Kick-off: automatic mesh tester for worm wheels

Makers of electric power steering cast their worm wheels in nylon and must check every one. Today they do it by hand on a bench gauge. They want a double-flank roll tester: an operator puts a wheel in, the machine rolls it in tight mesh with a master worm, plots the change of centre distance over one turn, and marks the good wheels on their flat side. We expect to build 12 machines a year. It is a mid-priced machine: customers pay for a reading they can trust, not for automation they don't need.

**The work**
- First wheel: module 2, 38 teeth, for a two-start worm with 12 degrees of lead; 18 wide, bore 22, and a 4.2 mm hole 16 mm from the axis for turning it.
- Later parts weigh up to 2 kg. Their tooth middle may lie 12 mm higher or lower.
- Mesh force adjustable from 5 to 30 N.
- Readings repeat within 3 microns.
- 30 seconds a wheel, loading by hand included.

**The operator**
- Stands, and handles the wheel between 0.9 and 1.4 m above the floor.
- Hands must be kept from moving parts (ISO 12100) without slowing the loading.

**The site**
- Indoor production floor, access from the front and the back.
- At most 1100 wide, 1200 deep and 2400 high, with everything that pulls out for work pulled out. The service door may swing beyond that.
- At most 500 kg. The plant moves machines with its own fork trucks, whose forks are 100 x 40.
- Supply: 200 V single phase, 1.5 kVA, and air at 0.4 MPa.

Processes and suppliers are open. Tell me early where a target can't be held.

## Design

## What the mesh asks for

The wheel's pitch diameter is 77.7 and the worm's 19.2, so in tight mesh their axes are 48.2 apart. The reading is a movement of microns under a force of at most 30 N. Friction and tilt matter more than strength.

At 30 N each flank carries 30 / (2 x sin 20°) = 44 N. With a friction coefficient of 0.1, turning the worm takes 2 x 44 x 0.1 x 9.6 mm = 0.08 N m.

One turn at 5 rpm takes 12 s, so about 18 s remain for every other motion and for the operator.

## The wheel travels, the worm stays

Either the wheel or the worm head must back off for loading. The worm head with its bed, drive and tailstock weighs about 40 kg, the wheel's column and slides little more than half that. If the worm backed off, the operator would also reach 90 mm further in. So the wheel travels 90 mm, and at the loading place its rim is 85 mm clear of the worm.

The slide runs on two size 15 rails, 130 apart, with four carriages. A 25 mm air cylinder draws it in with 412 mm² x 0.4 MPa = 165 N. The moving 22 kg (estimate) need 11 N to reach 50 mm/s in 0.1 s, and the mesh spring pushes back with up to 33 N. A stop screw sets the end, beside a damper.

## A float that gives way

On the slide sits a second, passive one that follows the centre distance. Leaf springs have no friction, but for 7 mm of travel they must be long, some 100 mm, and upright they lift the column by that much. Crossed-roller ways are 11 high. I take them without wipers, on ground seats, with three preload screws.

The 7 mm comes from the teeth. If a tooth lands on the worm's crest, the float is pushed back 5, and 2 remain. A 0.65 N/mm tension spring on a threaded anchor sets the force; at an 8 N setting the crest meets 8 + 5 x 0.65 = 11 N. The worm creeps meanwhile, so the tooth drops into the next gap. In full mesh the float stands 0.75 off its stop.

An 8 mm pencil probe with 10 mm range reads the float. The stops act before it bottoms.

## Turning through the worm

A motor on the wheel's spindle would add its drag to the reading, so the worm drives, 19 turns to one. A 50 W servo with a 5:1 reducer gives 0.72 N m rated, against the 0.08 needed. A pin and a forked dog turn the worm between 60 degree centres, so no error of alignment in the coupling reaches it. The centres bear the pin's own push, 0.08 / 0.012 = 7 N.

Both spindles use the same cartridge: two 7004 angular-contact bearings, 48 between their middles, in a turned housing. One set of drawings then serves 24 cartridges a year. The work spindle has a hollow-shaft encoder and no lip seal.

The arbor sits in a 1:4 taper and against a face, so another wheel gets another arbor. Three sprung balls hold the wheel down: at 8 N each, 3 x 8 x tan 30° = 14 N. The worm turns so that flank friction, at most 2 x 44 x 0.1 = 9 N, presses the rim down. About the seat's edge that tips the wheel with 9 x 17 = 150 N mm, against 14 x 21.5 = 300. The sprung drive pin drops into the wheel's hole as the wheel turns on the arbor.

## Height and the upper centre

Height changes only with the part type, so a motor isn't worth its cost. The worm bed rides on two 25 mm pillars, 400 apart. An M16 screw lifts it by 2 mm a turn, and levers lock it. Stops allow 15 up and down.

The low 18 mm wheel hardly needs support from above; a 2 kg part on a tall arbor does. An air-driven centre comes down on the arbor with up to 80 N. It is firm along the worm, where the tooth pulls, and rides 1.5 mm either way with the float on a miniature rail.

## Marking without touching

A punch would press on the float and spindle. An ink jet doesn't. It travels 100 mm on an air slide table (188 N) and puts its dot 24 mm from the axis, midway between bore and teeth. Slide and head weigh 5.1 kg and hang 145 in front of the beam's axis, which makes 7.3 N m; with shelf, carrier and upper centre it is about 15 (estimate). One end screw would hold that by friction alone, so a corner bracket keys each end of the beam into the profile slots.

## One iron plate, one welded base

The slide and the pillars' guides stand on the same cast-iron plate, 600 x 330 x 35. It rests on three pads, so an uneven floor can't twist it. The base is welded from steel tube, mostly 75 x 75 x 5.

Eyes on the rear cabinet's roof would hang the whole machine nose-down, so they lift the unbolted cabinet only. Once it is bolted on they come out and stay in the workshop, and M12 set screws plug their threads, so that nobody can hook the whole machine there. The machine is lifted in two closed 140 x 60 x 4 tubes, open to the back, with 132 x 52 inside for the forks. With twice the weight for jolts, each carries 400 x 9.81 = 3.9 kN. All of it midway between rails 415 apart gives 3900 x 415 / 4 / 31,000 mm³ = 13 MPa, where S235 yields at 235. But the windows for the tubes leave only 7 mm of the two rear rails above and below; these sections and their welds must be worked out before release.

## Hands, light and air

A guard door opened and shut for every wheel would cost seconds. A light curtain costs none. Acrylic panes close the sides, the roof and the front above it. Breaking the curtain takes away drive torque, marking and the valve coils' supply; the valves close and the cylinders stop. The stop button also cuts the mains to the servo drive's power stage and dumps the supply air. The closed valves keep air on both sides of each piston, so each cylinder needs a hand vent for service that empties both sides at once. The upper centre can then drop, so it must be propped up first. This need is missed: still to be worked out are a valve that opens two lines together, and how the upper centre's can sit beyond the check valve without a leak that lets the centre sink.

## Made twelve times a year

No piece earns a mould or a casting pattern.
- Boxes, panels and cabinet: 1.5 to 3 mm sheet, laser cut and bent, with clinch nuts or welded lugs for threads.
- Worm bed and tailstock: milled from cast-iron stock.
- Blocks on the slide: milled S235.
- Spindles and arbor: 42CrMo4, turned and ground.
- Guard: sawn 40 mm slotted profile.

Master worm and reference wheel are bought with certificates, since their ground flanks are the standard we measure by. Guides, cylinders, valves, drive and switchgear are bought too.

## Cables, assembly, service

Most cables from above the table drop through the 55 mm gap between iron plate and rear apron, then enter the cabinet through four grommets. The marking head's cable hangs in a loop of radius 50.

The base is welded and painted first, then the cabinet is bolted on. The measuring unit is built on its plate aside and lowered in, and the worm head follows, its pillars entering their guides. Then come the guard, the bridge with centre and marker, the operator's box, panels and wiring. The back door opens on the cabinet's switchgear, and the rear guard screws are reached through holes in the cabinet's front wall.

## Check against the brief

- **Wheel and 2 kg parts:** met for the first wheel, whose 22 bore slides on a 21.99 seat and whose 4.2 hole takes a 4 mm pin. Not shown for heavier ones: they need their own arbors and, where their centre distance differs, another adapter for the upper centre, which follows only 1.5. Both are to be drawn once the buyer names the parts.
- **Tooth height 12 up and down:** met, 15.
- **Mesh force 5 to 30 N:** met by calculation; 30 N takes 34 mm more stretch than 8 N, and the anchor has the thread. The spring is to be tested.
- **Repeat within 3 microns:** to be tested. The probe stands 110 below the mesh and 142 beside the arbor, so 10 microradians of tilt already read as 1.1 microns, and as much yaw as 1.4. The place keeps the probe away from the operator's hands and the worm, but it stays open: if the readings spread beyond 3 microns, the probe must move nearer the mesh.
- **30 s:** to be tested. Turn 12, approach 3.6, marker 2, centre 0.6: 18.2 s, which leaves 11.8 for meshing and loading.
- **Handling height:** met; seat at 1041, arbor tip at 1205.
- **Hands:** missed. ISO 13855 asks for at least 100 mm behind the curtain; at loading the float's front stop screw comes to 65, the probe's tail to 74 and the slide's front edge to 77. So a fixed cover of 2 mm sheet stands on the sill before them, 60 high, and 125 high with a roof at the probe; round it a hand has at least 110 to go to any of the three. The column stays open to the hand, comes to 107 and must stop within 107 / 2000 = 0.053 s. The marker's carrier runs 100 behind and must stop within 100 / 2000 = 0.05 s, which its air valve may not manage; the mesh, 285 behind, allows 0.14 s. All three are to be tested; for each millisecond over, the curtain must move 2 mm forward, with the gaps round it closed, and the operator reaches that much further. Under the lowest beam the bare sill would leave a slot of 20 mm, and a flat strip on its face would leave 15 between itself and the beams. The strip therefore has a lip that reaches under the beams and leaves 4. That slot must still be judged, and a test rod passed along the lip, which is matt black so that it doesn't mirror light past a finger. The bay below is open at the front, and the gaps beside and behind the iron plate, 55 and more wide, let an arm up to the slide; they need covers with slots for the cables. Twenty cables and tubes cross the rear gap, spread over 600 mm; how to gather them, so that the slots stay too narrow for a finger, has to be worked out first.
- **Size:** met; about 950 wide, 1035 deep with the keyboard tray out, 2100 high.
- **500 kg:** 400 estimated, to be weighed.
- **Forks:** they fit, with 32 spare in width and 12 in height; the strength of the two rear rails at the tubes is not shown yet.
- **Access from front and back:** not shown for the air set, which sits on the right panel, 245 to 400 behind the front. The buyer must say whether that side stays free; if not, the set moves to the front or back.
- **Supply:** met; transformer, 24 V unit, drive and marker are rated for about 610 W together, which is 1020 VA even at a power factor of 0.6. The approach needs 44 of its 165 N, so 0.4 MPa is enough.
- **Cost:** not costed; bought parts and hours have yet to be priced.

One more point is unsettled: the upper centre hangs on the guard, not on the iron plate. A knock on the guard can reach the arbor, directly along the worm and otherwise through the rail's friction. The repeat test must include knocks with the centre down; if they spoil the reading, the centre needs its own post on the iron plate.

The model that follows lacks the cylinder vents and the covers for the bay. Both hold up its release, and so do the rear rails at the fork tubes until they are worked out, and the curtain's place until the stopping times are measured.

design.py (build123d, millimetres) builds the pieces and their assembly, and ends with product, the parts list, where each made piece names the folder of its shop programs. Its other words: bodies: what moves as one, the first standing still; joins: how the copies of a body hold; joints: a tree, each at 0 in the pose drawn; stops: copies that meet at the end of a range; couples: gears, screws, belts and cables; followers: pushed along until they touch; springs: their two ends; cables: drawn only; order: each copy with the way it comes from, and how far; show: about six seconds of the product at work; yearly: how many are made in a year; spec: the ratings, loads, sizes and flows of such a product; drives: what moves each axis; tools: tool points with their payload; unit: two parts of one bought reducer or screw. Part 1 of 6:

FILE: design.py
"""Automatic worm-wheel mesh tester: a double-flank roll test against a master worm, with upper centre and marker."""

import math

from build123d import *


UP, DOWN, RIGHT, LEFT, BACK, FRONT = (0, 0, 1), (0, 0, -1), (1, 0, 0), (-1, 0, 0), (0, 1, 0), (0, -1, 0)
SIDES = (-1, 1)
CUT = Mode.SUBTRACT
LEAD_IN = 0.5

# Metric screws: coarse pitch, clearance hole, counterbore, socket head, button head (across, high), key, nut (flats, high)
PITCH = {3: 0.5, 4: 0.7, 5: 0.8, 6: 1, 8: 1.25, 10: 1.5, 12: 1.75, 16: 2}
CLEAR = {3: 3.4, 4: 4.5, 5: 5.5, 6: 6.6, 8: 9, 12: 13.5}
SINK = {3: 6.5, 4: 8, 5: 10, 6: 11, 8: 15, 12: 20}
SOCKET_HEAD = {3: 5.5, 4: 7, 5: 8.5, 6: 10, 8: 13, 12: 18}
BUTTON_HEAD = {3: (5.7, 1.65), 4: (7.6, 2.2), 5: (9.5, 2.75), 6: (10.5, 3.3), 8: (14, 4.4)}
KEY = {3: 2.5, 4: 3, 5: 4, 6: 5, 8: 6, 12: 10}
NUT = {5: (8, 4.7), 8: (13, 6.8)}
CLINCH = {3: (4.2, 6.3, 1.5), 4: (5.4, 7.9, 2), 5: (6.4, 8.7, 2), 6: (8.7, 11, 4)}  # self-clinching nuts for sheet: hole, across, high
DOWEL_PRESS, DOWEL_SLIP = 0.02, 0.02  # the holes of dowel pins are reamed so much under size, and so much over in a piece that lifts off
IRON_PRESS = 0.015  # cast iron bears less
WASHER, THICK_WASHER = (6.4, 18, 1.6), (6.4, 17, 3)  # ISO 7093 and DIN 6340, M6
GLAND, GLAND_HOLE = 40, 40.5  # EN 62444, M40 x 1.5

# Base
WIDTH, DEPTH, TABLE = 850, 490, 800
HALF = WIDTH / 2
TUBE, TUBE_WALL, TUBE_R = 75, 5, 8
APRON_W, APRON_H, SURROUND_T = 50, 100, 10
APRON_Z = TABLE - SURROUND_T - APRON_H
LOW_Z = 50  # underside of the low rails
LOW_TOP = LOW_Z + TUBE
FOOT_H, FOOT_PLATE_T = 8, 16
LEG_Z = FOOT_H + FOOT_PLATE_T
SHEET = 2  # panels, boxes and covers
BAY_Z = LOW_TOP + SHEET
CABINET_D, TOP = 320, 1700
REAR = DEPTH + CABINET_D
LEG_X, APRON_X = HALF - TUBE / 2, HALF - APRON_W / 2
LEG_Y, STUB_Y = (TUBE / 2, DEPTH - TUBE / 2), REAR - TUBE / 2
MID_Y = DEPTH / 2
FEET, FOOT_TURNS = [(s * LEG_X, y) for y in (*LEG_Y, STUB_Y) for s in SIDES], (0, 90, 270, 180, 270, 180)
FOOT_IN, FOOT_EAR, FOOT_THREAD = 56, 40, 32  # the levelling screws stand inboard of the legs, where spanners reach them under the low rails
PANEL_Y, PANEL_Z = (15, 430), (60, 780)
PANEL_SCREW_Y, LEG_SCREW_Z = 100, (405, 756)  # on the right, the upper one also holds the reader shelf
PANEL_SCREWS = [(MID_Y + s * PANEL_SCREW_Y, z) for s in SIDES for z in (LOW_Z + TUBE / 2, APRON_Z + APRON_H / 2)] + [(LEG_Y[0], z) for z in LEG_SCREW_Z]
SILL_SCREW_Y = 130  # from the middle of a side apron
BEARER_X, BEARER_W, BEARER_T, PAD_Y, PAD_T = 280, 60, 15, 120, 5
# A fork lift carries the machine from behind, in two closed pockets either side of its centre of gravity; the forks go in until they meet the front low rail
POCKET, POCKET_WALL, POCKET_X, POCKET_PROUD = (140, 60), 4, 200, 10  # for ISO 2328 class II forks, 100 x 40; the mouths stand proud for their welds
POCKET_WINDOW, POCKET_WINDOW_R = (POCKET[0] + 2, POCKET[1] + 1), 7  # in the two rails that they pass through
POCKET_Z = LOW_Z + (TUBE - POCKET_WINDOW[1] + POCKET[1]) / 2  # they lie on the windows' lower edges

# Cabinet
CABINET_T, RETURN, ROOF_T = 1.5, 25, 3
WALL_Y = DEPTH + CABINET_T
CABINET_BOLTS = [(s * x, STUB_Y) for s in SIDES for x in (100, 300)]
EYES, EYE_PAD_T = [(s * 385, 700) for s in SIDES], 15  # M12 eyes lift the unbolted cabinet here, never the machine; then plugs take their place
FLOOR_PAD_L, FLOOR_PAD_T, FLOOR_PAD_PITCH = 100, 12, 50  # they hold the cabinet down on the base
FLOOR_PADS = [(s * LEG_X, WALL_Y + FLOOR_PAD_L / 2) for s in SIDES]
FLOOR_PAD_BOLTS = [(x, y + k * FLOOR_PAD_PITCH / 2) for x, y in FLOOR_PADS for k in SIDES]
ENTRIES = [(-230, 200), (-150, 200), (60, 400), (250, 560)]  # cable entries in the front wall, x and z
ENTRY_D = 60
FAN_AT, FAN_PITCH = (650, 1560), 105  # y and z on the left wall
DOOR_W, DOOR_Z, DOOR_D = 826, (135, 1690), 18
HINGE_D, HINGE_L, HINGE_PIN, HINGE_LAND = 12, 120, 7, 6
HINGE_AT, HINGE_Z = (-(DOOR_W + HINGE_D) / 2, REAR + HINGE_D / 2), (DOOR_Z[0] + 265, DOOR_Z[1] - 265)
LOCK_X = 378  # a lock across from each hinge
DOOR_LIP, STIFFENER, STIFFENER_L, STIFFENER_X = 30, 20, 1440, 335
SEAL_W, SEAL_H = 10, 20
EARTH_STUDS = [(-385, WALL_Y, 1250), (-370, REAR + 1 + DOOR_D - CABINET_T, 1340)]  # on the wall and in the door
BACK_PLATE, BACK_Z, STUD_L = (700, 900), 1150, 20
BACK_Y = WALL_Y + STUD_L + SHEET
STUDS = [(s * 330, k * 420) for s in SIDES for k in SIDES]  # places on the back plate: to the right and up, seen from the door
DIN_ROWS, DIN_L, DIN_H = (330, -130, -340), 600, 7.5  # EN 60715 top-hat rail 35 x 7.5
DIN_RAILS = [(0, y) for y in DIN_ROWS]
DIN_SCREWS = [(x + s * 280, y) for x, y in DIN_RAILS for s in SIDES]
DIN_UNITS = {  # place, and width, height and depth
    "PLC": ((120, DIN_ROWS[0]), (150, 90, 83)), "Probe amplifier": ((-220, DIN_ROWS[0]), (45, 90, 75)),
    "Safety relay-1": ((-20, DIN_ROWS[0]), (24, 100, 115)), "Safety relay-2": ((-60, DIN_ROWS[0]), (24, 100, 115)),
    "Power supply": ((-120, DIN_ROWS[1]), (40, 125, 114)), "Circuit protector": ((60, DIN_ROWS[1]), (36, 80, 70)), "Noise filter": ((125, DIN_ROWS[1]), (50, 90, 70)),
    "Contactor-1": ((190, DIN_ROWS[1]), (45, 77, 86)), "Contactor-2": ((245, DIN_ROWS[1]), (45, 77, 86)), "Terminal strip": ((0, DIN_ROWS[2]), (400, 50, 45)),
}
DRIVE_AT, DRIVE_HOLES = (270, 90), [(0, -92), (0, 92)]
CONTROLLER_AT, CONTROLLER_HOLES = (-240, 100), [(0, -108), (0, 108)]
CASE_SCREWS, CASE_FLANGE_T = [(x + u, y + v) for (x, y), at in ((DRIVE_AT, DRIVE_HOLES), (CONTROLLER_AT, CONTROLLER_HOLES)) for u, v in at], 3
BOARD_AT, BOARD, BOARD_T, BOARD_LIFT = (-40, 90), (166, 70), 1.6, 10
BOARD_HOLES = [(x, k * 30) for x in (-78, 0, 78) for k in SIDES]
COILS = {"out": -23, "home": 43}  # each valve has a coil for either way; the middles of their two groups of drivers
BOARD_TERMINALS = {"supply": (-63, 29), **{f"{way} {row}": (x, y) for way, x in COILS.items() for row, y in (("inputs", 29), ("valves", -29))}}
TRANSFORMER_AT, TRANSFORMER_HOLES = (220, 690), [(s * 65, 0) for s in SIDES]

# Guard: 40 series profile, slot 8
PROFILE, SLOT, LIP, SLOT_DEEP, CORE, END_THREAD = 40, 8.2, 4.5, 12.2, 6.8, 20
POST_X, POST_Y = HALF - PROFILE / 2, (PROFILE / 2, DEPTH - PROFILE / 2)
CAP_T = 4
SILL_Z, MID_Z, TOP_Z = TABLE + PROFILE / 2, 1355, TOP - PROFILE / 2
MID_SLOTS = (MID_Z - PROFILE / 2, MID_Z + PROFILE / 2)
LONG, SHORT = WIDTH - 2 * PROFILE, DEPTH - 2 * PROFILE
BEAM_Y, BEAM_Z, CROSS_Y = 280, MID_SLOTS[0], 170
BEAM_FACE, BEAM_BACK = BEAM_Y - PROFILE / 2, BEAM_Y + PROFILE / 2
CORNER_W, CORNER_T = 38, 4  # a corner bracket behind each end of the beam keeps the overhung marker from turning it
CORNER_TAB, CORNER_TAB_W, CORNER_TAB_H = (28, 36), 8, 3  # its tabs key into slot 8
PANE_T, PANE_IN, GASKET_T = 5, 8, 2
LOWER_OPENING, UPPER_OPENING = MID_Z - TABLE - 2 * PROFILE, TOP - MID_Z - 2 * PROFILE
TIES, RAIL_TIE_X = [(-85, 1625), (345, 1455), (340, 1085)], 255  # mounts for cable ties
PANE_HOLE, PANE_GAP, PANE_EAR_Z = 7.5, 2, (1392, 1438)  # clear panes close the front above the light curtain, and the roof
FRONT_SCREWS = [(s * POST_X, sum(PANE_EAR_Z) / 2) for s in SIDES] + [(POST_X, 1640), (10, TOP_Z), (200, TOP_Z)]
ROOF_SCREWS = [(s * POST_X, MID_Y + k * 145) for s in SIDES for k in SIDES] + [(0, POST_Y[1]), (300, POST_Y[0])]
ROOF_ENTRY, ROOF_ENTRY_D = (-338, 400), 40

# Operator box and monitor
BOX_X, BOX_Z, BOX_SIZE, BOX_DOOR_D, BOX_PLATE_T = -146, 1540, (228, 276, 146), 25, 4
BOX_FRONT = -BOX_PLATE_T - BOX_SIZE[2] - 2 * SHEET
BOX_SCREWS = [(s * 90, k * 115) for s in SIDES for k in SIDES]
BOX_DOOR_SCREWS, BOX_DOOR_SCREW_IN, BOX_DOOR_PLAY = (-95, -65, 65), 15, 0.5  # the screws spring the box's free walls out against the door's skirt
BOX_DOOR = [size + 2 * (BOX_DOOR_PLAY + SHEET) for size in BOX_SIZE[:2]]
BOX_OUTLET = (-30, -85)
BOX_PLATE_SCREWS = [(-POST_X, 1465), (-POST_X, 1620), (-360, TOP_Z), (-295, TOP_Z)]
TOUCH_Y, TOUCH, TOUCH_CUT, TOUCH_SCREEN = 46, (142, 122), (120, 100), (112, 86)
TOUCH_HOLES = [(s * 65.5, k * 55.5) for s in SIDES for k in SIDES]
BUTTON_PITCH, BUTTON_ROWS, BUTTON_HOLE = 50, (-50, -98), 22.3  # IEC 60947-5-1 mounting hole
BUTTONS = [((i - 1.5) * BUTTON_PITCH, y) for y in BUTTON_ROWS for i in range(4)]
HOOD, HOOD_X, HOOD_Z, HOOD_TILT, FRAME_T, FRAME_W, LUG, LUG_T = (430, 345, 140), -123, 1729, 15, 3, 15, 15, 10
HOOD_LUGS = [(s * (HOOD[0] / 2 - SHEET - LUG / 2), 0) for s in SIDES] + [(0, s * (HOOD[1] / 2 - SHEET - LUG / 2)) for s in SIDES]
VESA = [(s * 50, k * 50) for s in SIDES for k in SIDES]  # VESA 100
HOOD_OUTLET, HOOD_EARTH = (-150, -130), (-90, -130)
MONITOR, SCREEN, MONITOR_POST = (385, 300, 53), (330, 245), 80
MONITOR_KEY_Y, MONITOR_KEY_PITCH, POWER_KEY_X = -142, 20, 75
STAND_D, STAND_T, STAND_SCREW_X = 195, 3, 150
STAND_SCREWS = [(HOOD_X + s * STAND_SCREW_X, y) for s in SIDES for y in (POST_Y[0], CROSS_Y)]

# Light curtain and the fittings on the front right corner
CURTAIN, CURTAIN_Z, CURTAIN_TAPS, BRACKET_SCREW, CURTAIN_BLIND = 30, (845, 1355), (58, 272), 21, 15
CURTAIN_Y = -SHEET - CURTAIN / 2
CURTAIN_LEAD_Z = CURTAIN_Z[0] + 4  # the right bar's lead leaves its blind end, under the sill strip's lip
STRIP_TOP, STRIP_OUT, STRIP_SCREWS = CURTAIN_Z[0] + CURTAIN_BLIND - 4, CURTAIN_Y - 3, (-250, 250)  # the lip lies 4 under the lowest beam, and reaches past it
SLIDE_COVER_X, SLIDE_COVER_Y, SLIDE_COVER_H, PROBE_ROOF_X, SLIDE_COVER_SCREWS = (-200, 260), (8, 86), (60, 125), 90, (-150, 30, 210)  # the roof over the probe's tail begins beside the column
YELLOW_T, YELLOW_Y, SENSOR_D, SENSOR_SINK = 4, -SHEET - CURTAIN, 32, 6
START_AT, START_HOLES = (366, 940), [(-12, 28), (12, 28)]
SENSOR_AT, SENSOR_HOLES, SPARE_HOLE = (362, 1003), [(-15, 0), (15, 0)], (360, 1033)
SENSOR_YAW, SENSOR_PITCH = 33, 8  # its beam meets the wheel's rim at the loading place, 300 away
WEDGE_X, WEDGE_W, WEDGE_H, WEDGE_HOLES = (-20, 24), 30, 26, [(8, -9), (8, 9)]
SHELF_Z, SHELF_T, EAR_Y, EAR_T, PLATE_SHEET = 775, 3, -40, 10, 1

# Lower bay
TRAY_X, TRAY_W, TRAY_Z, TRAY_Y, TRAY_OUT, SLIDE_T, SLIDE_L = -159, 342, 600, -40, 200, 12.7, 300
SLIDE_Z, SLIDE_TAPS, HANGER_T = TRAY_Z + 22, (100, 250), 3
SWITCH_BOX, SWITCH_AT, SWITCH_SEAM = (138, 248, 93), (281, 95, 566), 60  # the middle of its back wall
SWITCH_LUGS = [(s * (SWITCH_BOX[0] / 2 - SHEET - LUG / 2), s * 70 - 30) for s in SIDES]
BREAKER_HOLES, BREAKER_WINDOW, SWITCH_OUTLET, CONDUIT_AT = [(0, -50), (0, 50)], (74, 54), (0, 95), (-15, 52)
BREAKER_FOOT, SWITCH_EARTH = 20, (45, -90)
VALVE_PLATE_X, VALVE_PLATE_Y, VALVE_PLATE_H = (-370, -160), 190, 320
MANIFOLD_AT, MANIFOLD_HOLES = (-232, 320), [(0, -85), (0, 85)]
AIR_UNITS = {"Filter regulator": (245, 570), "Mist separator": (325, 545), "Pressure switch": (372, 622), "Precision regulator": (400, 520)}  # y and z on the right panel
AIR_HOLES, G_QUARTER = [(0, -15), (0, 15)], 13.16  # the inlet is G1/4
AIR_ENTRY, CORD_ENTRY = (385, 665), (95, 175)

# Master worm and wheel: normal module 2, two starts, right hand
MODULE, TEETH, STARTS, LEAD_ANGLE, PRESSURE_ANGLE, BACKLASH = 2, 38, 2, 12, 20, 0.08
WHEEL_W, WHEEL_BORE, KEY_R = 18, 22, 16
AXIAL_MODULE = MODULE / math.cos(math.radians(LEAD_ANGLE))
FLANK = math.atan(math.tan(math.radians(PRESSURE_ANGLE)) / math.cos(math.radians(LEAD_ANGLE)))
WHEEL_D, WORM_D = TEETH * AXIAL_MODULE, STARTS * MODULE / math.sin(math.radians(LEAD_ANGLE))
LEAD = STARTS * math.pi * AXIAL_MODULE
WORM_L, WORM_FACE, WORM_SHAFT, CENTRE_DEEP = 154, 3.5 * LEAD, 12, 6
TAN30 = math.tan(math.radians(30))
POINT_L = 5 / TAN30 - 1  # of a 60 degree centre, 10 across

# Measuring unit
WORK_X, WORK_Y, MESH_Z, STROKE, FLOAT = 25, 140, 1050, 90, 1
FLOAT_TRAVEL = FLOAT + 2 * MODULE + 2  # a tooth's tip on the worm's crest pushes the float back by 5, and meets only the spring's 11 N
MEASURE_Y = WORK_Y + STROKE - FLOAT
TIGHT = 0.25  # in mesh on both flanks, the centre distance is so much less than the sum of the pitch radii
WORM_Y = MEASURE_Y + (WHEEL_D + WORM_D) / 2
PLATE, PLATE_Y = (600, 330, 35), 220
PLATE_Z = APRON_Z + BEARER_T + PAD_T
PLATE_TOP = PLATE_Z + PLATE[2]
PADS = [(-BEARER_X, PLATE_Y - PAD_Y), (-BEARER_X, PLATE_Y + PAD_Y), (BEARER_X, PLATE_Y)]
GAUGE, RAIL_L, RAIL_Y, RAIL_PITCH, RAIL_SEAT, RAIL_H, CARRIAGE_Y, CARRIAGE_HOLES = 65, 260, 190, 60, 2, 28, 42, 26
RAIL_Z = PLATE_TOP - RAIL_SEAT
RAIL_SCREWS = [(WORK_X + s * GAUGE, RAIL_Y + i * RAIL_PITCH) for s in SIDES for i in range(-2, 3)]
CARRIAGES = [(s * GAUGE, k * CARRIAGE_Y) for s in SIDES for k in SIDES]  # from the work axis, like what follows
TOOLING_HOLES = [(s * 62, k * 69) for s in SIDES for k in SIDES]  # they hold the approach plate on the mill
CARRIAGE_SCREWS = [(x + s * CARRIAGE_HOLES / 2, y + k * CARRIAGE_HOLES / 2) for x, y in CARRIAGES for s in SIDES for k in SIDES]
APPROACH_Z, APPROACH_T, APPROACH_X, APPROACH_Y, CHANNEL, CHANNEL_DEEP = RAIL_Z + RAIL_H, 25, (-90, 105), 80, 42, 9
WAY_Z, WAY_L, WAY_W, WAY_H, WAY_HOLES = APPROACH_Z + APPROACH_T - CHANNEL_DEEP, 120, 11, 11, (-40, 0, 40)
FIXED_WAY_X, MOVING_WAY_X, RIB_X, RIB_H = CHANNEL - WAY_W / 2, CHANNEL - 1.5 * WAY_W, CHANNEL - 2 * WAY_W, 3
FLOAT_Z, FLOAT_TABLE = WAY_Z + WAY_H, (150, 120, 15)
FOOT_SCREWS = [(s * 68, k * 35) for s in SIDES for k in SIDES]
PEDESTAL, PEDESTAL_WALL, PEDESTAL_R, PEDESTAL_TOP, PEDESTAL_PLATE_T = (120, 100), 5, 6, 1000, 12
PEDESTAL_Z = FLOAT_Z + FLOAT_TABLE[2]
COLUMN_Z = PEDESTAL_Z + PEDESTAL_PLATE_T
ENCODER_OUTLET_Z = 30
FLOAT_STOP_Y, FLOAT_STOP, FLOAT_STOP_SCREW_X = APPROACH_Y - 6, (44, 12, 26), 14
SPRING_X, SPRING_Y, SPRING_L, SPRING_Z = 93, -45, 60, FLOAT_Z + FLOAT_TABLE[2] / 2
ANCHOR_Y, ANCHOR_BLOCK = APPROACH_Y - 6, (40, 12, 20)
DETECTOR_X, DETECTOR_Z, POST_Y_MID, DETECTOR_POST, ANVIL_Y = 142, 940, -2, (36, 30), 36
POST_TOP, CLAMP_WEB, ANVIL_HEAD = DETECTOR_Z + 15, 4, 3
PROBE_NOSE, PROBE_L, PROBE_RANGE = 17, 120, 10  # from its tip
CYLINDER_X, CYLINDER_Z, CYLINDER_Y, PORTS, REED_Z = -92, APPROACH_Z + 9.5, 240, (-8.5, -155.5), (-42, -130)
STOP_AT, STOP_BLOCK, STOP_X, STOP_Z = (35, 335), (70, 20, 52), 14, APPROACH_Z + 8.5  # stop screw and damper stand either side of its middle

# Spindle cartridge, shared by the work spindle and the worm spindle
BEARING, SPACER_L = (20, 42, 12), 36  # 7004
JOURNAL = BEARING[0] + 0.01  # k5
HOUSING_D, HOUSING_L, FLANGE_D, FLANGE_T, FLANGE_R, CAP_R = 66, 62, 92, 8, 40, 27
BEARING_Z = (-56, -56 + BEARING[2] + SPACER_L)
NOSE_Z, NOSE_D, ARBOR_TOP = 24, 44, 1205
DRIVE_PIN, DRIVE_PIN_R = 6, 12

# Arbor; its heights count from the spindle's nose
SEAT = MESH_Z - WHEEL_W / 2 - PEDESTAL_TOP - NOSE_Z
TAPER_D, TAPER_L, TAPER, STUB, STUB_END, TOMMY = 16, 10, 1 / 4, 10, -24, 5.2  # an M10 stub draws taper and face down together
GAUGE_D, GAUGE_TOP, GUIDE_D = WHEEL_BORE - 0.01, SEAT + 26, WHEEL_BORE - 0.1  # the wheel slides freely until its last 26
PILOT_Z, PILOT_LAND, PILOT_GROOVE, GROOVE_D = 105, 1.5, 15.5, 20  # a pilot, as on a plug gauge, squares a tilted wheel
PLUNGER_D, PLUNGER_HOLE, BALL_D, BALL_SLEEVE_L, BALL_SLEEVE_R = 6, 6.1, 5, 7, 10.3
BALL_ANGLE = math.radians(30)  # three sprung balls bear on the upper edge of the wheel's bore, and hold it down with 14 N
BALL_R, BALL_Z = WHEEL_BORE / 2 - BALL_D / 2 * math.cos(BALL_ANGLE), SEAT + WHEEL_W + BALL_D / 2 * math.sin(BALL_ANGLE)
PIN_D, PIN_STROKE, PIN_SLEEVE_L = 4, 3, 12  # the drive pin gives way, so the wheel seats at any angle

# Worm head
BED_X, BED_Y, BED_Z, BED_T, BED_NOSE, HEIGHT_RANGE = (-255, 235), (285, 375), 900, 75, (-100, 230), 15
BED_TOP = BED_Z + BED_T
PILLARS, PILLAR_D, GUIDE, GUIDE_H, GUIDE_PITCH = [(-210, 328), (190, 328)], 25, 60, 140, 40
GUIDE_SCREWS = [(x + s * GUIDE_PITCH / 2, y + k * GUIDE_PITCH / 2) for x, y in PILLARS for s in SIDES for k in SIDES]
PILLAR_STOP_Z, PILLAR_LOCK_Z = 808, 850
LIFT_AT, LIFT_NUT_H, LIFT_FLANGE_R = (-38, 350), 115, 22
COLLAR_D, TICKS, TICK_W, TICK_DEEP, INDEX_R = 50, 20, 1, 0.3, 31
HEAD_X, HEAD_T, HEAD_SIDES, HEAD_ABOVE, HEAD_BELOW = -120, 20, (-72, 96), 60, MESH_Z - BED_TOP
HEAD_CHAMFER = (26, 42)
HEAD_SCREWS, MOTOR_PLATE_SCREWS = (-28, 72), (-30, 15)  # from the worm's axis
HEAD_DOWELS, MOTOR_PLATE_DOWELS, BED_DOWEL, BED_DOWEL_L, DOWEL_DEEP = (-10, 88), (-40, 25), 6, 16, 9
MOTOR_PLATE_X, MOTOR_PLATE_T, REDUCER_L, MOTOR_L = -184, 12, 38, 62
COVER_X, COVER_SCREWS = (-300, -122), (-40, 64)
TAIL_X, TAIL_SIDES, TAIL_ABOVE = (112, 227), (-52, 58), 35
TAIL_SCREWS, TAIL_DOWELS, TAIL_SINK = [(x, 312) for x in (140, 199)], [(x, 312) for x in (122, 217)], 25
QUILL_D, QUILL_END, QUILL_STROKE, QUILL_STOP_X, QUILL_LOCK_X, TAIL_CAP_T = 20, 195, 12, 168, 135, 5
QUILL_TAIL, KNOB_DEEP = 248, 14  # the ball knob is tightened on the end of the quill's tail

# Upper centre
HOLDER_Z, HOLDER_STROKE, HOLDER_BODY = 1335, 50, (64, 30, 95)
HOLDER_BOLTS = [(s * 12, z) for s in SIDES for z in (20, 75)]
UPPER_PLATE_Z, HOLDER_PLATE, MINI_H, LOWER_PLATE_T, FLOAT_PIN_X = 1312, (90, 56, 10), 16, 12, 38
LOWER_PLATE_Z = UPPER_PLATE_Z - MINI_H - LOWER_PLATE_T
MINI_HOLES = [(s * 12.5, k * 10) for s in SIDES for k in SIDES]
CENTRE_HOUSING_L, CENTRE_FLANGE_R, CENTRE_TRAVEL, CENTRE_PLAY = 28, 19, 25, 1.5
ADAPTER_SCREW_X, CHECK_VALVE_X = 45, 105

# Marker
MARKER_SHELF_Z, MARKER_SHELF_T, MARKER_SHELF_X, MARKER_SHELF_Y, MARKER_BACK_T, MARKER_BACK_TOP = 1315, 12, (-375, -75), 55, 10, 1395
MARKER_BACK_Y = BEAM_FACE - MARKER_BACK_T
GUSSET_X, GUSSET_L, GUSSET_T, GUSSET_SCREW_Y, GUSSET_SCREW_Z = (-320, -165), 180, 10, 205, 1375
SHELF_SCREWS_X, BACK_SCREWS_X = (-350, -240, -120), (-285, -120)
SLIDE_X, SLIDE_Y, SLIDE_BODY, SLIDE_TABLE_T, MARKER_STROKE = -275, 135, (180, 90, 45), 22, 100
SLIDE_HOLES = [(x, s * 30) for x in (28, 78) for s in SIDES]
SLIDE_PORTS, SLIDE_PORT_Z = (75, -65), -25  # in its back
STRIKER_X, OUT_DAMPER_Y, OUT_DAMPER_Z, DAMPER_NUT = -76, 55, -55, 35  # behind the table
DAMPER_SEAT = (STRIKER_X + MARKER_STROKE + DAMPER_NUT, OUT_DAMPER_Y, OUT_DAMPER_Z)
CARRIER_Z, CARRIER_T, CARRIER_H = MARKER_SHELF_Z - SLIDE_BODY[2] - SLIDE_TABLE_T, 5, 111
CARRIER_HOLES = [(x, s * 30) for x in (-60, 15) for s in SIDES]
MARKER_X, MARKER_SEAM, MARKER_W, MARKER_H, MARKER_HOLES = (-75, 170), 45, 104, 90, [(x, s * 30) for x in (65, 145) for s in SIDES]
NOZZLE_AT, CARRIER_BACK = (165, -70), 63  # the carrier passes in front of the upper centre's plates, however far down they are
MARKER_Z = CARRIER_Z + CARRIER_T - CARRIER_H
LOOP_X, LOOP_Y, LOOP_R, LOOP_Z = -386, SLIDE_Y - 15, 50, MARKER_Z - 80  # from its tie to the head the cable hangs in a loop with the length for the whole stroke
JET_R, DOT_R = 34, 24  # at the end of the stroke the jet leans toward the arbor, and its dot falls midway between bore and teeth
JET_AT, JET_WAY = (WORK_X - JET_R - MARKER_STROKE - SLIDE_X, WORK_Y - SLIDE_Y), (JET_R - DOT_R, 0, MESH_Z + WHEEL_W / 2 - MARKER_Z)

# Slot nut M6 for slot 8
SLOT_NUT_THREAD = 6  # thread diameter
SLOT_NUT_L = 22  # length along the groove
SLOT_NUT_W = 13.5  # width under the lips
SLOT_NUT_B = 6.4  # thickness under the lips
SLOT_NUT_EDGE = 4  # height of the upright sides, above the bevels
SLOT_NUT_NECK = 7.8  # width of the rib that stands in the opening
SLOT_NUT_RIB = 1.2  # height of that rib
SLOT_NUT_END = 8  # from the thread's axis to the near end
SLOT_NUT_BALL = 3.5  # diameter of the sprung ball
SLOT_NUT_OUT = 1.3  # the ball stands out, pressed in by the groove's floor

# Round cylinder 25 x 100, ISO 6432
CYLINDER_BORE = 25  # piston diameter
CYLINDER_STROKE = 100  # stroke
CYLINDER_TUBE = 26.5  # barrel diameter
CYLINDER_D = 30  # end caps' diameter
CYLINDER_CAP = 17  # end caps' length
CYLINDER_BE = 22  # nose thread
CYLINDER_BP = 1.5  # its pitch
CYLINDER_BF = 22  # its length
CYLINDER_ROD = 10  # rod diameter
CYLINDER_WF = 28  # shoulder to the rod's thread, drawn in
CYLINDER_KK = 10  # rod thread
CYLINDER_PITCH = 1.25  # its pitch
CYLINDER_AM = 22  # its length
CYLINDER_SW = 9  # rod's spanner flats
CYLINDER_PIVOT = 176  # shoulder to the rear pivot, with the stroke
CYLINDER_EW = 16  # rear eye's width
CYLINDER_CD = 8  # rear pivot's hole
CYLINDER_EYE = 12  # rear eye's radius
CYLINDER_PORT = 9.73  # port thread's outside diameter


# ---- Features ----

def facing(points, way):
    """Places whose z axis points the given way."""
    return [Plane(origin=p, z_dir=way).location for p in points]


def level(points, z):
    return [(x, y, z) for x, y in points]


def shifted(points, by):
    return [tuple(a + b for a, b in zip(p, by)) for p in points]


def ring_of(r, count, start=0):
    return [(r * math.cos(a), r * math.sin(a)) for a in (math.radians(start + 360 * i / count) for i in range(count))]


def about(*origin):
    """Features given in the machine's coordinates, on a piece whose own origin lies at this point."""
    return Locations(tuple(-v for v in origin))


def span(size, middle=0):
    return middle - size / 2, middle + size / 2


def block(x, y, z, mode=Mode.ADD):
    with Locations((min(x), min(y), min(z))):
        Box(abs(x[1] - x[0]), abs(y[1] - y[0]), abs(z[1] - z[0]), align=Align.MIN, mode=mode)


def bosses(points, way, d, length):
    with Locations(facing(points, way)):
        Cylinder(d / 2, length, align=(Align.CENTER, Align.CENTER, Align.MIN))


def holes(points, way, d, depth):
    """Holes into the face that looks the given way."""
    with Locations(facing(points, way)):
        Cylinder(d / 2, depth, align=(Align.CENTER, Align.CENTER, Align.MAX), mode=CUT)


def drilled(points, way, d, depth):
    """Blind holes that end in the drill's point."""
    holes(points, way, d, depth)
    with Locations(facing(points, way)), Locations((0, 0, -depth)):
        Cone(0, d / 2, 0.3 * d, align=(Align.CENTER, Align.CENTER, Align.MAX), mode=CUT)


def tapped(points, way, m, depth):
    """Blind tapped holes: the thread, and the tap drill's hole three pitches deeper."""
    holes(points, way, m, depth)
    holes(points, way, round(m - PITCH[m], 1), depth + 3 * PITCH[m])


def bored(points, way, d, depth):
    """Reamed or bored holes, H7, with a lead-in."""
    holes(points, way, d, depth)
    with Locations(facing(points, way)):
        Cone(d / 2, d / 2 + LEAD_IN, LEAD_IN, align=(Align.CENTER, Align.CENTER, Align.MAX), mode=CUT)


def counterbored(points, way, m, through, sink):
    holes(points, way, CLEAR[m], through)
    holes(points, way, SINK[m], sink)


def shape(points, plane=Plane.XY, r=0):
    """A closed outline, with its corners rounded if r is given."""
    with BuildSketch(plane) as sketch:
        with BuildLine():
            Polyline(*points, close=True)
        make_face()
        if r:
            fillet(sketch.vertices(), r)
    return sketch.sketch


def rounded(w, h, r, z=0, at=(0, 0)):
    with BuildSketch(Plane.XY.offset(z)) as sketch:
        with Locations(at):
            RectangleRounded(w, h, r)
    return sketch.sketch


def tick(length):
    """An engraved line along x, under z = 0."""
    with BuildPart() as groove:
        with BuildSketch():
            SlotOverall(length, TICK_W)
        extrude(amount=-TICK_DEEP)
    return groove.part


def contour(*points):
    """Half the section of a turned piece, as diameters and heights."""
    return shape([(d / 2, z) for d, z in points], Plane.XZ)


def bent(points, t, plane):
    """The section of bent sheet: its outer face runs anticlockwise through the points; the inner radius is t."""
    ways = [(Vector(b) - Vector(a)).normalized() for a, b in zip(points, points[1:])]
    normals = [Vector(-w.Y, w.X) for w in ways]
    inner = [Vector(p) + (m + n) * (t / (1 + m.dot(n))) for p, m, n in zip(points, normals[:1] + normals, normals + normals[-1:])]
    with BuildSketch(plane) as sketch:
        with BuildLine():
            Polyline(*points, *reversed(inner), close=True)
        make_face()
        for corners, r in ((inner, t), (points, 2 * t)):
            fillet([sketch.vertices().sort_by_distance(p)[0] for p in corners[1:-1]], r)
    return sketch.sketch


def tray(w, h, depth, t=SHEET):
    """A pan with four flanges that rise along z; its corners close to 0.5 and have a relief."""
    with BuildPart() as pan:
        extrude(bent([(-w / 2, depth), (-w / 2, 0), (w / 2, 0), (w / 2, depth)], t, Plane.XZ), amount=h / 2 - 3 * t, both=True)
        extrude(bent([(-h / 2, depth), (-h / 2, 0), (h / 2, 0), (h / 2, depth)], t, Plane.YZ), amount=w / 2 - 3 * t, both=True)
        for s in SIDES:
            block((s * w / 2, s * (w / 2 - t)), span(h), (3 * t, depth))
            block(span(w - 2 * t - 1), (s * h / 2, s * (h / 2 - t)), (3 * t, depth))
    return pan.part


def box_tube(w, h, length, wall=TUBE_WALL, r=TUBE_R):
    """Rectangular hollow section along z, from z = 0."""
    with BuildPart() as tube:
        with BuildSketch():
            RectangleRounded(w, h, r)
            RectangleRounded(w - 2 * wall, h - 2 * wall, r - wall, mode=CUT)
        extrude(amount=length)
    return tube.part


def profile(length, cells=1):
    """Slotted guard profile along z, from z = 0: 40 x 40, or 40 x 80 with the long side along y."""
    edge = PROFILE / 2
    half = [(SLOT / 2, edge), (SLOT / 2, edge - LIP), (10, edge - LIP), (10, edge - 7), (4.8, edge - SLOT_DEEP)]
    groove = half + [(-x, y) for x, y in reversed(half)]
    cores = [(i - (cells - 1) / 2) * PROFILE for i in range(cells)]
    with BuildPart() as bar:
        with BuildSketch():
            RectangleRounded(PROFILE, PROFILE * cells, 3)
            for y, turn in [(cores[-1], 0), (cores[0], 180)] + [(y, s * 90) for y in cores for s in SIDES]:
                with Locations(Location((0, y), turn)):
                    Polygon(*groove, align=None, mode=CUT)
            with GridLocations(PROFILE - 10, PROFILE * cells - 10, 2, 2):
                Circle(2.75, mode=CUT)
            with Locations(*[(0, y) for y in cores]):
                Circle(CORE / 2, mode=CUT)
            if cells > 1:
                Rectangle(PROFILE - 6, 13, mode=CUT)
        extrude(amount=length)
    return bar.part


# ---- Base ----

def make_leg():
    with BuildPart() as leg:
        add(box_tube(TUBE, TUBE, TABLE - SURROUND_T - LEG_Z))
        holes([(TUBE / 2, 0, z - LEG_Z) for z in LEG_SCREW_Z], RIGHT, 5, TUBE_WALL)
    return leg.part


def make_stub_leg():
    with BuildPart() as leg:
        add(box_tube(TUBE, TUBE, LOW_TOP - LEG_Z))
    return leg.part


def make_foot_plate():
    with BuildPart() as plate:
        with BuildSketch():
            RectangleRounded(TUBE, TUBE, TUBE_R)
            SlotCenterPoint((FOOT_IN / 2, FOOT_IN / 2), (FOOT_IN, FOOT_IN), FOOT_EAR)
        extrude(amount=FOOT_PLATE_T)
        holes([(FOOT_IN, FOOT_IN, FOOT_PLATE_T)], UP, 16, FOOT_PLATE_T)
    return plate.part


def make_low_rail():
    with BuildPart() as rail:
        add(box_tube(TUBE, TUBE, WIDTH - 2 * TUBE))
    return rail.part


def make_low_back_rail():
    length = WIDTH - 2 * TUBE
    with BuildPart() as rail:
        add(box_tube(TUBE, TUBE, length))
        with BuildSketch(Plane.YZ):
            with Locations(*[(0, length / 2 + s * POCKET_X) for s in SIDES]):
                RectangleRounded(*POCKET_WINDOW, POCKET_WINDOW_R, rotation=90)
        extrude(amount=TUBE, both=True, mode=CUT)
    return rail.part


def make_low_side_rail():
    length = DEPTH - 2 * TUBE
    with BuildPart() as rail:
        add(box_tube(TUBE, TUBE, length))
        holes([(TUBE / 2, 0, length / 2 + s * PANEL_SCREW_Y) for s in SIDES], RIGHT, 5, TUBE_WALL)
    return rail.part


def make_plinth_rail():
    length = CABINET_D - TUBE
    with BuildPart() as rail:
        add(box_tube(TUBE, TUBE, length))
        holes([(0, -TUBE / 2, y - DEPTH) for _, y in FLOOR_PAD_BOLTS[:2]], FRONT, 8, TUBE_WALL)
    return rail.part


def make_plinth_back_rail():
    length = WIDTH - 2 * TUBE
    with BuildPart() as rail:
        add(make_low_back_rail())
        holes([(0, TUBE / 2, length / 2 + x) for x, _ in CABINET_BOLTS], BACK, 5, TUBE_WALL)
    return rail.part


def make_fork_pocket():
    with BuildPart() as pocket:
        add(box_tube(*POCKET, REAR + POCKET_PROUD - TUBE, POCKET_WALL))
    return pocket.part


def make_apron():
    with BuildPart() as rail:
        add(box_tube(APRON_W, APRON_H, WIDTH - 2 * TUBE))
    return rail.part


def make_side_apron():
    length = DEPTH - 2 * TUBE
    with BuildPart() as rail:
        add(box_tube(APRON_W, APRON_H, length))
        holes([(APRON_W / 2, 0, length / 2 + s * PANEL_SCREW_Y) for s in SIDES], RIGHT, 5, TUBE_WALL)
        for s, way, d in ((1, BACK, CLEAR[6]), (-1, FRONT, 14)):  # the sill's bolts, and the way in for them
            holes([(POST_X - APRON_X, s * APRON_H / 2, length / 2 + k * SILL_SCREW_Y) for k in SIDES], way, d, TUBE_WALL)
    return rail.part


def make_table_surround():
    x, y, notch = HALF - APRON_W, MID_Y - APRON_W, TUBE - APRON_W
    corner = [(x, y - notch), (x - notch, y - notch), (x - notch, y)]
    side = corner + [(-a, b) for a, b in reversed(corner)]
    with BuildPart() as plate:
        extrude(rounded(WIDTH, DEPTH, TUBE_R), amount=SURROUND_T)
        extrude(shape(side + [(-a, -b) for a, b in side], r=TUBE_R), amount=SURROUND_T, dir=UP, mode=CUT)
        holes([(s * POST_X, k * SILL_SCREW_Y, SURROUND_T) for s in SIDES for k in SIDES], UP, CLEAR[6], SURROUND_T)
    return plate.part


def make_bearer():
    with BuildPart() as bar:
        block(span(BEARER_W), span(DEPTH - 2 * APRON_W), (0, BEARER_T))
        holes([(0, PLATE_Y - MID_Y + k * PAD_Y, BEARER_T) for k in (-1, 0, 1)], UP, 12, BEARER_T)
    return bar.part


def make_bay_floor():
    with BuildPart() as floor:
        block(span(WIDTH - 2 * TUBE_R), span(DEPTH - 2 * TUBE_R), (0, SHEET))
        with GridLocations(2 * LEG_X, LEG_Y[1] - LEG_Y[0], 2, 2):
            Box(TUBE + 1, TUBE + 1, 3 * SHEET, mode=CUT)
    return floor.part


def side_panel():
    with BuildPart() as panel:
        extrude(shape([(y, z) for y, z in zip(PANEL_Y + PANEL_Y[::-1], [PANEL_Z[0]] * 2 + [PANEL_Z[1]] * 2)], r=5), amount=SHEET, dir=UP)
        holes(level(PANEL_SCREWS, SHEET), UP, CLEAR[5], SHEET)
    return panel.part


def make_left_panel():
    with BuildPart() as panel:
        add(side_panel())
    return panel.part


def make_right_panel():
    with BuildPart() as panel:
        add(side_panel())
        holes(level([p for at in AIR_UNITS.values() for p in shifted(AIR_HOLES, at)], SHEET), UP, CLEAR[4], SHEET)
        holes(level([AIR_ENTRY, CORD_ENTRY], SHEET), UP, 26, SHEET)
    return panel.part


def make_rating_plate():
    with BuildPart() as plate:
        extrude(rounded(72, 38, 2), amount=PLATE_SHEET)
    return plate.part


def make_reader_shelf():
    with BuildPart() as shelf:
        extrude(bent([(65, 0), (0, 0), (0, -30)], SHELF_T, Plane.XZ), amount=170, dir=BACK)
        with about(0, EAR_Y, SHELF_Z):
            holes([(0, *PANEL_SCREWS[-1])], LEFT, CLEAR[5], SHELF_T)
    return shelf.part


def make_reader_guard():
    with BuildPart() as ear:
        with BuildSketch():
            with BuildLine():
                Polyline((45, 85), (45, 0), (-50, 0), (-27, 93))
                ThreePointArc((-27, 93), (12, 123), (45, 85))
            make_face()
        extrude(amount=EAR_T)
    return ear.part


# ---- Lower bay ----

def make_tray_hanger():
    with BuildPart() as hanger:
        block((30, DEPTH - 20), (TRAY_Z, APRON_Z), (0, HANGER_T))
        holes([(y, SLIDE_Z, HANGER_T) for y in SLIDE_TAPS], UP, CLEAR[4], HANGER_T)
    return hanger.part


def make_keyboard_tray():
    w = TRAY_W / 2
    with BuildPart() as pan:
        extrude(bent([(-w, 40), (-w, 0), (w, 0), (w, 40)], SHEET, Plane.XZ), amount=SLIDE_L, dir=BACK)
        holes([(w, y, SLIDE_Z - TRAY_Z) for y in SLIDE_TAPS], RIGHT, CLEAR[4], TRAY_W)
    return pan.part


def make_tray_fascia():
    with BuildPart() as fascia:
        extrude(rounded(TRAY_W + 36, 50, 3), amount=SHEET)
    return fascia.part


def make_switch_box():
    with BuildPart() as case:
        add(tray(*SWITCH_BOX))
        holes(level(BREAKER_HOLES, SHEET), UP, CLINCH[4][0], SHEET)
        holes([(*SWITCH_OUTLET, SHEET)], UP, 26, SHEET)
        holes([(CONDUIT_AT[0], -SWITCH_BOX[1] / 2, CONDUIT_AT[1])], FRONT, GLAND_HOLE, SHEET)
    return case.part


def make_switch_cover():
    w, h, _ = SWITCH_BOX
    with BuildPart() as cover:
        block(span(w), (-h / 2, SWITCH_SEAM - 1), (0, SHEET))
        extrude(rounded(*BREAKER_WINDOW, 2), amount=SHEET, mode=CUT)
        holes(level(SWITCH_LUGS, SHEET), UP, CLEAR[4], SHEET)
    return cover.part


def make_switch_strip():
    w, h, _ = SWITCH_BOX
    with BuildPart() as strip:
        block(span(w), (0, h / 2 - SWITCH_SEAM - 1), (0, SHEET))
    return strip.part


def make_cover_lug():
    with BuildPart() as lug:
        block(span(LUG), span(LUG), (-LUG_T, 0))
        holes([(0, 0, 0)], UP, 4, LUG_T)
    return lug.part


def make_valve_plate():
    x0, x1 = VALVE_PLATE_X
    with BuildPart() as plate:
        extrude(bent([(0, VALVE_PLATE_H), (0, 0), (50, 0)], SHEET, Plane.YZ), amount=x1 - x0, dir=RIGHT)
        with about(x0, 0, BAY_Z):
            holes([(x, 0, z) for x, z in shifted(MANIFOLD_HOLES, MANIFOLD_AT)], FRONT, CLEAR[5], SHEET)
    return plate.part


# ---- Cabinet ----

def make_cabinet_wall():
    run = [(RETURN - HALF, CABINET_D), (-HALF, CABINET_D), (-HALF, 0), (HALF, 0), (HALF, CABINET_D), (HALF - RETURN, CABINET_D)]
    fan_y, fan_z = FAN_AT
    with BuildPart() as wall:
        extrude(bent(run, CABINET_T, Plane.XY), amount=TOP - ROOF_T - BAY_Z, dir=UP)
        with about(0, DEPTH, BAY_Z):
            holes([(x, DEPTH, z) for x, z in ENTRIES], FRONT, ENTRY_D, CABINET_T)
            holes([(s * POST_X, DEPTH, z) for s in SIDES for z in (SILL_Z, *MID_SLOTS, TOP_Z)], FRONT, CLEAR[8], CABINET_T)  # for the key of the guard's rear screws
            holes([(-HALF, fan_y + s * FAN_PITCH / 2, fan_z + k * FAN_PITCH / 2) for s in SIDES for k in SIDES], LEFT, CLEAR[4], CABINET_T)
            for i in range(-4, 5):  # fan outlet
                block((-HALF, CABINET_T - HALF), span(104 - 3 * i * i, fan_y), span(7, fan_z + 11 * i), CUT)
    return wall.part


def make_cabinet_floor():
    with BuildPart() as floor:
        extrude(rounded(WIDTH, CABINET_D, 3), amount=SHEET)
        with about(0, DEPTH + CABINET_D / 2, 0):
            holes(level(CABINET_BOLTS, SHEET), UP, CLEAR[5], SHEET)
            holes(level(FLOOR_PAD_BOLTS, SHEET), UP, CLEAR[8], SHEET)
            holes(level(shifted(TRANSFORMER_HOLES, TRANSFORMER_AT), SHEET), UP, CLINCH[6][0], SHEET)
    return floor.part


def make_cabinet_roof():
    with BuildPart() as roof:
        extrude(rounded(WIDTH, CABINET_D, 3), amount=ROOF_T)
        with about(0, DEPTH + CABINET_D / 2, 0):
            holes(level(EYES, ROOF_T), UP, CLEAR[12], ROOF_T)
    return roof.part


def make_eye_pad():
    with BuildPart() as pad:
        extrude(rounded(2 * (HALF - CABINET_T - EYES[1][0]), 80, 3), amount=EYE_PAD_T)
        holes([(0, 0, EYE_PAD_T)], UP, 12, EYE_PAD_T)
    return pad.part


def make_floor_pad():
    with BuildPart() as pad:
        extrude(rounded(2 * (HALF - CABINET_T - LEG_X), FLOOR_PAD_L, 3), amount=FLOOR_PAD_T)
        holes([(0, k * FLOOR_PAD_PITCH / 2, FLOOR_PAD_T) for k in SIDES], UP, CLEAR[8], FLOOR_PAD_T)
    return pad.part


def make_door_lip():
    with BuildPart() as lip:
        block(span(WIDTH - 2 * RETURN), (0, DOOR_LIP), (0, CABINET_T))
    return lip.part


def make_door_stiffener():
    with BuildPart() as stiffener:
        add(box_tube(STIFFENER, STIFFENER, STIFFENER_L, CABINET_T, 2 * CABINET_T))
    return stiffener.part


def make_cabinet_door():
    with BuildPart() as door:
        add(tray(DOOR_W, DOOR_Z[1] - DOOR_Z[0], DOOR_D, CABINET_T))
        holes([(LOCK_X, z - sum(DOOR_Z) / 2, CABINET_T) for z in HINGE_Z], UP, 22.3, CABINET_T)
        with Locations((230, -650)), GridLocations(90, 14, 2, 8):  # air inlet, across from the fan
            Box(80, 7, 3 * CABINET_T, mode=CUT)
    return door.part

def make_plate_stud():
    with BuildPart() as stud:
        revolve(contour((6, 0), (20, 0), (20, STUD_L - 0.5), (19, STUD_L), (6, STUD_L)), Axis.Z)
    return stud.part


def make_back_plate():
    with BuildPart() as plate:
        extrude(rounded(*BACK_PLATE, 5), amount=SHEET)
        holes(level(STUDS, SHEET), UP, CLEAR[6], SHEET)
        for points, m in ((shifted(BOARD_HOLES, BOARD_AT), 3), (DIN_SCREWS, 4), (CASE_SCREWS, 5)):
            holes(level(points, SHEET), UP, CLINCH[m][0], SHEET)
    return plate.part


def make_valve_board():
    with BuildPart() as board:
        block(span(BOARD[0]), span(BOARD[1]), (0, BOARD_T))
        holes(level(BOARD_HOLES, BOARD_T), UP, 3.2, BOARD_T)
    return board.part


# ---- Guard ----

def guard_rail(length, cells=1):
    """A length of profile with its cores tapped M8 at both ends."""
    cores = [(0, (i - (cells - 1) / 2) * PROFILE) for i in range(cells)]
    with BuildPart() as rail:
        add(profile(length, cells))
        holes(level(cores, length), UP, 8, END_THREAD)
        holes(level(cores, 0), DOWN, 8, END_THREAD)
    return rail.part


def make_guard_post():
    with BuildPart() as post:
        add(profile(TOP - CAP_T - TABLE))
        holes([(PROFILE / 2, 0, z - TABLE) for z in (SILL_Z, TOP_Z)], RIGHT, 7, PROFILE)  # for the key
        holes([(0, PROFILE / 2, z - TABLE) for z in (SILL_Z, *MID_SLOTS, TOP_Z)], BACK, 7, PROFILE)
    return post.part


def make_long_rail():
    with BuildPart() as rail:
        add(guard_rail(LONG))
    return rail.part


def make_monitor_rail():
    with BuildPart() as rail:
        add(guard_rail(LONG))
        holes([(0, PROFILE / 2, LONG / 2 + HOOD_X + s * STAND_SCREW_X) for s in SIDES], BACK, CLEAR[6], PROFILE)
    return rail.part


def make_side_sill():
    with BuildPart() as rail:
        add(guard_rail(SHORT))
    return rail.part


def make_side_top_rail():
    with BuildPart() as rail:
        add(guard_rail(SHORT))
        holes([(PROFILE / 2, 0, CROSS_Y - PROFILE)], RIGHT, 7, PROFILE)  # for the key
    return rail.part


def make_mid_rail():
    with BuildPart() as rail:
        add(guard_rail(SHORT, 2))
        holes([(PROFILE / 2, MID_Z - BEAM_Z, BEAM_Y - PROFILE)], RIGHT, 7, PROFILE)  # for the key
    return rail.part


def pane(opening):
    with BuildPart() as sheet:
        block(span(SHORT + 2 * PANE_IN), (-PANE_IN, opening + PANE_IN), span(PANE_T))
    return sheet.part


def make_lower_pane():
    return pane(LOWER_OPENING)


def make_upper_pane():
    return pane(UPPER_OPENING)


def make_front_pane():
    """It reaches down to the topmost beam, between the curtain's brackets, and goes round the operator box."""
    (left, right), low = span(BOX_SIZE[0] + 2 * PANE_GAP, BOX_X), BOX_Z - BOX_SIZE[1] / 2 - PANE_GAP
    inner, beam = POST_X - CURTAIN / 2 - PANE_GAP, CURTAIN_Z[1] - CURTAIN_BLIND - PANE_GAP
    foot = [(inner, beam), (inner, PANE_EAR_Z[0]), (HALF, PANE_EAR_Z[0])]
    outline = foot + [(HALF, TOP), (right, TOP), (right, low), (left, low), (left, PANE_EAR_Z[1]), (-HALF, PANE_EAR_Z[1])] + [(-x, z) for x, z in reversed(foot)]
    with BuildPart() as sheet:
        extrude(shape(shifted(outline, (0, -TOP)), r=3), amount=PANE_T, dir=UP)
        with about(0, TOP, 0):
            holes(level(FRONT_SCREWS, PANE_T), UP, PANE_HOLE, PANE_T)
    return sheet.part


def make_roof_pane():
    """It goes round the monitor's stand."""
    (left, right), back = span(HOOD[0] - 6 * SHEET + 2 * PANE_GAP, HOOD_X), STAND_D + PANE_GAP
    with BuildPart() as sheet:
        extrude(shape([(-HALF, 0), (left, 0), (left, back), (right, back), (right, 0), (HALF, 0), (HALF, DEPTH), (-HALF, DEPTH)], r=3), amount=PANE_T, dir=UP)
        holes(level(ROOF_SCREWS, PANE_T), UP, PANE_HOLE, PANE_T)
        holes([(*ROOF_ENTRY, PANE_T)], UP, ROOF_ENTRY_D, PANE_T)
    return sheet.part


def make_curtain_bracket():
    with BuildPart() as bracket:
        extrude(bent([(0, 34), (0, 0), (SHEET + CURTAIN, 0)], SHEET, Plane.YZ), amount=CURTAIN / 2, both=True)
        holes([(0, -CURTAIN_Y, 0)], DOWN, CLEAR[5], SHEET)
        holes([(0, 0, BRACKET_SCREW)], FRONT, CLEAR[6], SHEET)
    return bracket.part


def make_sill_strip():
    top = STRIP_TOP - SILL_Z
    with BuildPart() as strip:
        extrude(bent([(0, -14), (0, top), (STRIP_OUT, top)], SHEET, Plane.YZ), amount=LONG / 2, both=True)
        holes([(x, -SHEET, 0) for x in STRIP_SCREWS], FRONT, CLEAR[6], SHEET)
    return strip.part


def make_slide_cover():
    """It keeps hands off the slide's front, and has a roof over the probe's tail."""
    (left, right), (front, back), (low, high) = SLIDE_COVER_X, SLIDE_COVER_Y, SLIDE_COVER_H
    with BuildPart() as cover:
        extrude(bent([(back, high), (front, high), (front, 0), (PROFILE - 2, 0)], SHEET, Plane.YZ.offset(left)), amount=right - left, dir=RIGHT)
        block((left, PROBE_ROOF_X), (front, back), (low, high), CUT)
        holes([(x, PROFILE / 2, SHEET) for x in SLIDE_COVER_SCREWS], UP, CLEAR[6], SHEET)
    return cover.part


def make_switch_bracket():
    outline = [(20, 40), (20, 302), (-68, 302), (-68, 288), (-27, 288), (-27, 195), (-72, 195), (-72, 150), (-60, 150), (-60, 40)]
    with BuildPart() as plate:
        extrude(shape(outline, r=2), amount=YELLOW_T, dir=UP)
        holes([(0, z, YELLOW_T) for z in CURTAIN_TAPS], UP, CLEAR[5], YELLOW_T)
        with about(POST_X, CURTAIN_Z[0], 0):
            holes(level(shifted(START_HOLES, START_AT), YELLOW_T), UP, 4, YELLOW_T)
            holes([(*SPARE_HOLE, YELLOW_T)], UP, CLEAR[4], YELLOW_T)
            with Locations(Location(SENSOR_AT, -SENSOR_PITCH)):
                holes(level(WEDGE_HOLES, YELLOW_T), UP, CLEAR[4], YELLOW_T)
    return plate.part


def make_sensor_wedge():
    slope = [(x, WEDGE_H + x * math.tan(math.radians(SENSOR_YAW))) for x in reversed(WEDGE_X)]
    with BuildPart() as wedge:
        extrude(shape([(x, 0) for x in WEDGE_X] + slope, Plane.XZ), amount=WEDGE_W / 2, both=True)
        tapped(level(WEDGE_HOLES, 0), DOWN, 4, 9)
        with Locations(Location((0, 0, WEDGE_H), (0, -SENSOR_YAW, 0))):
            tapped(level(SENSOR_HOLES, 0), UP, 4, 7)
    return wedge.part
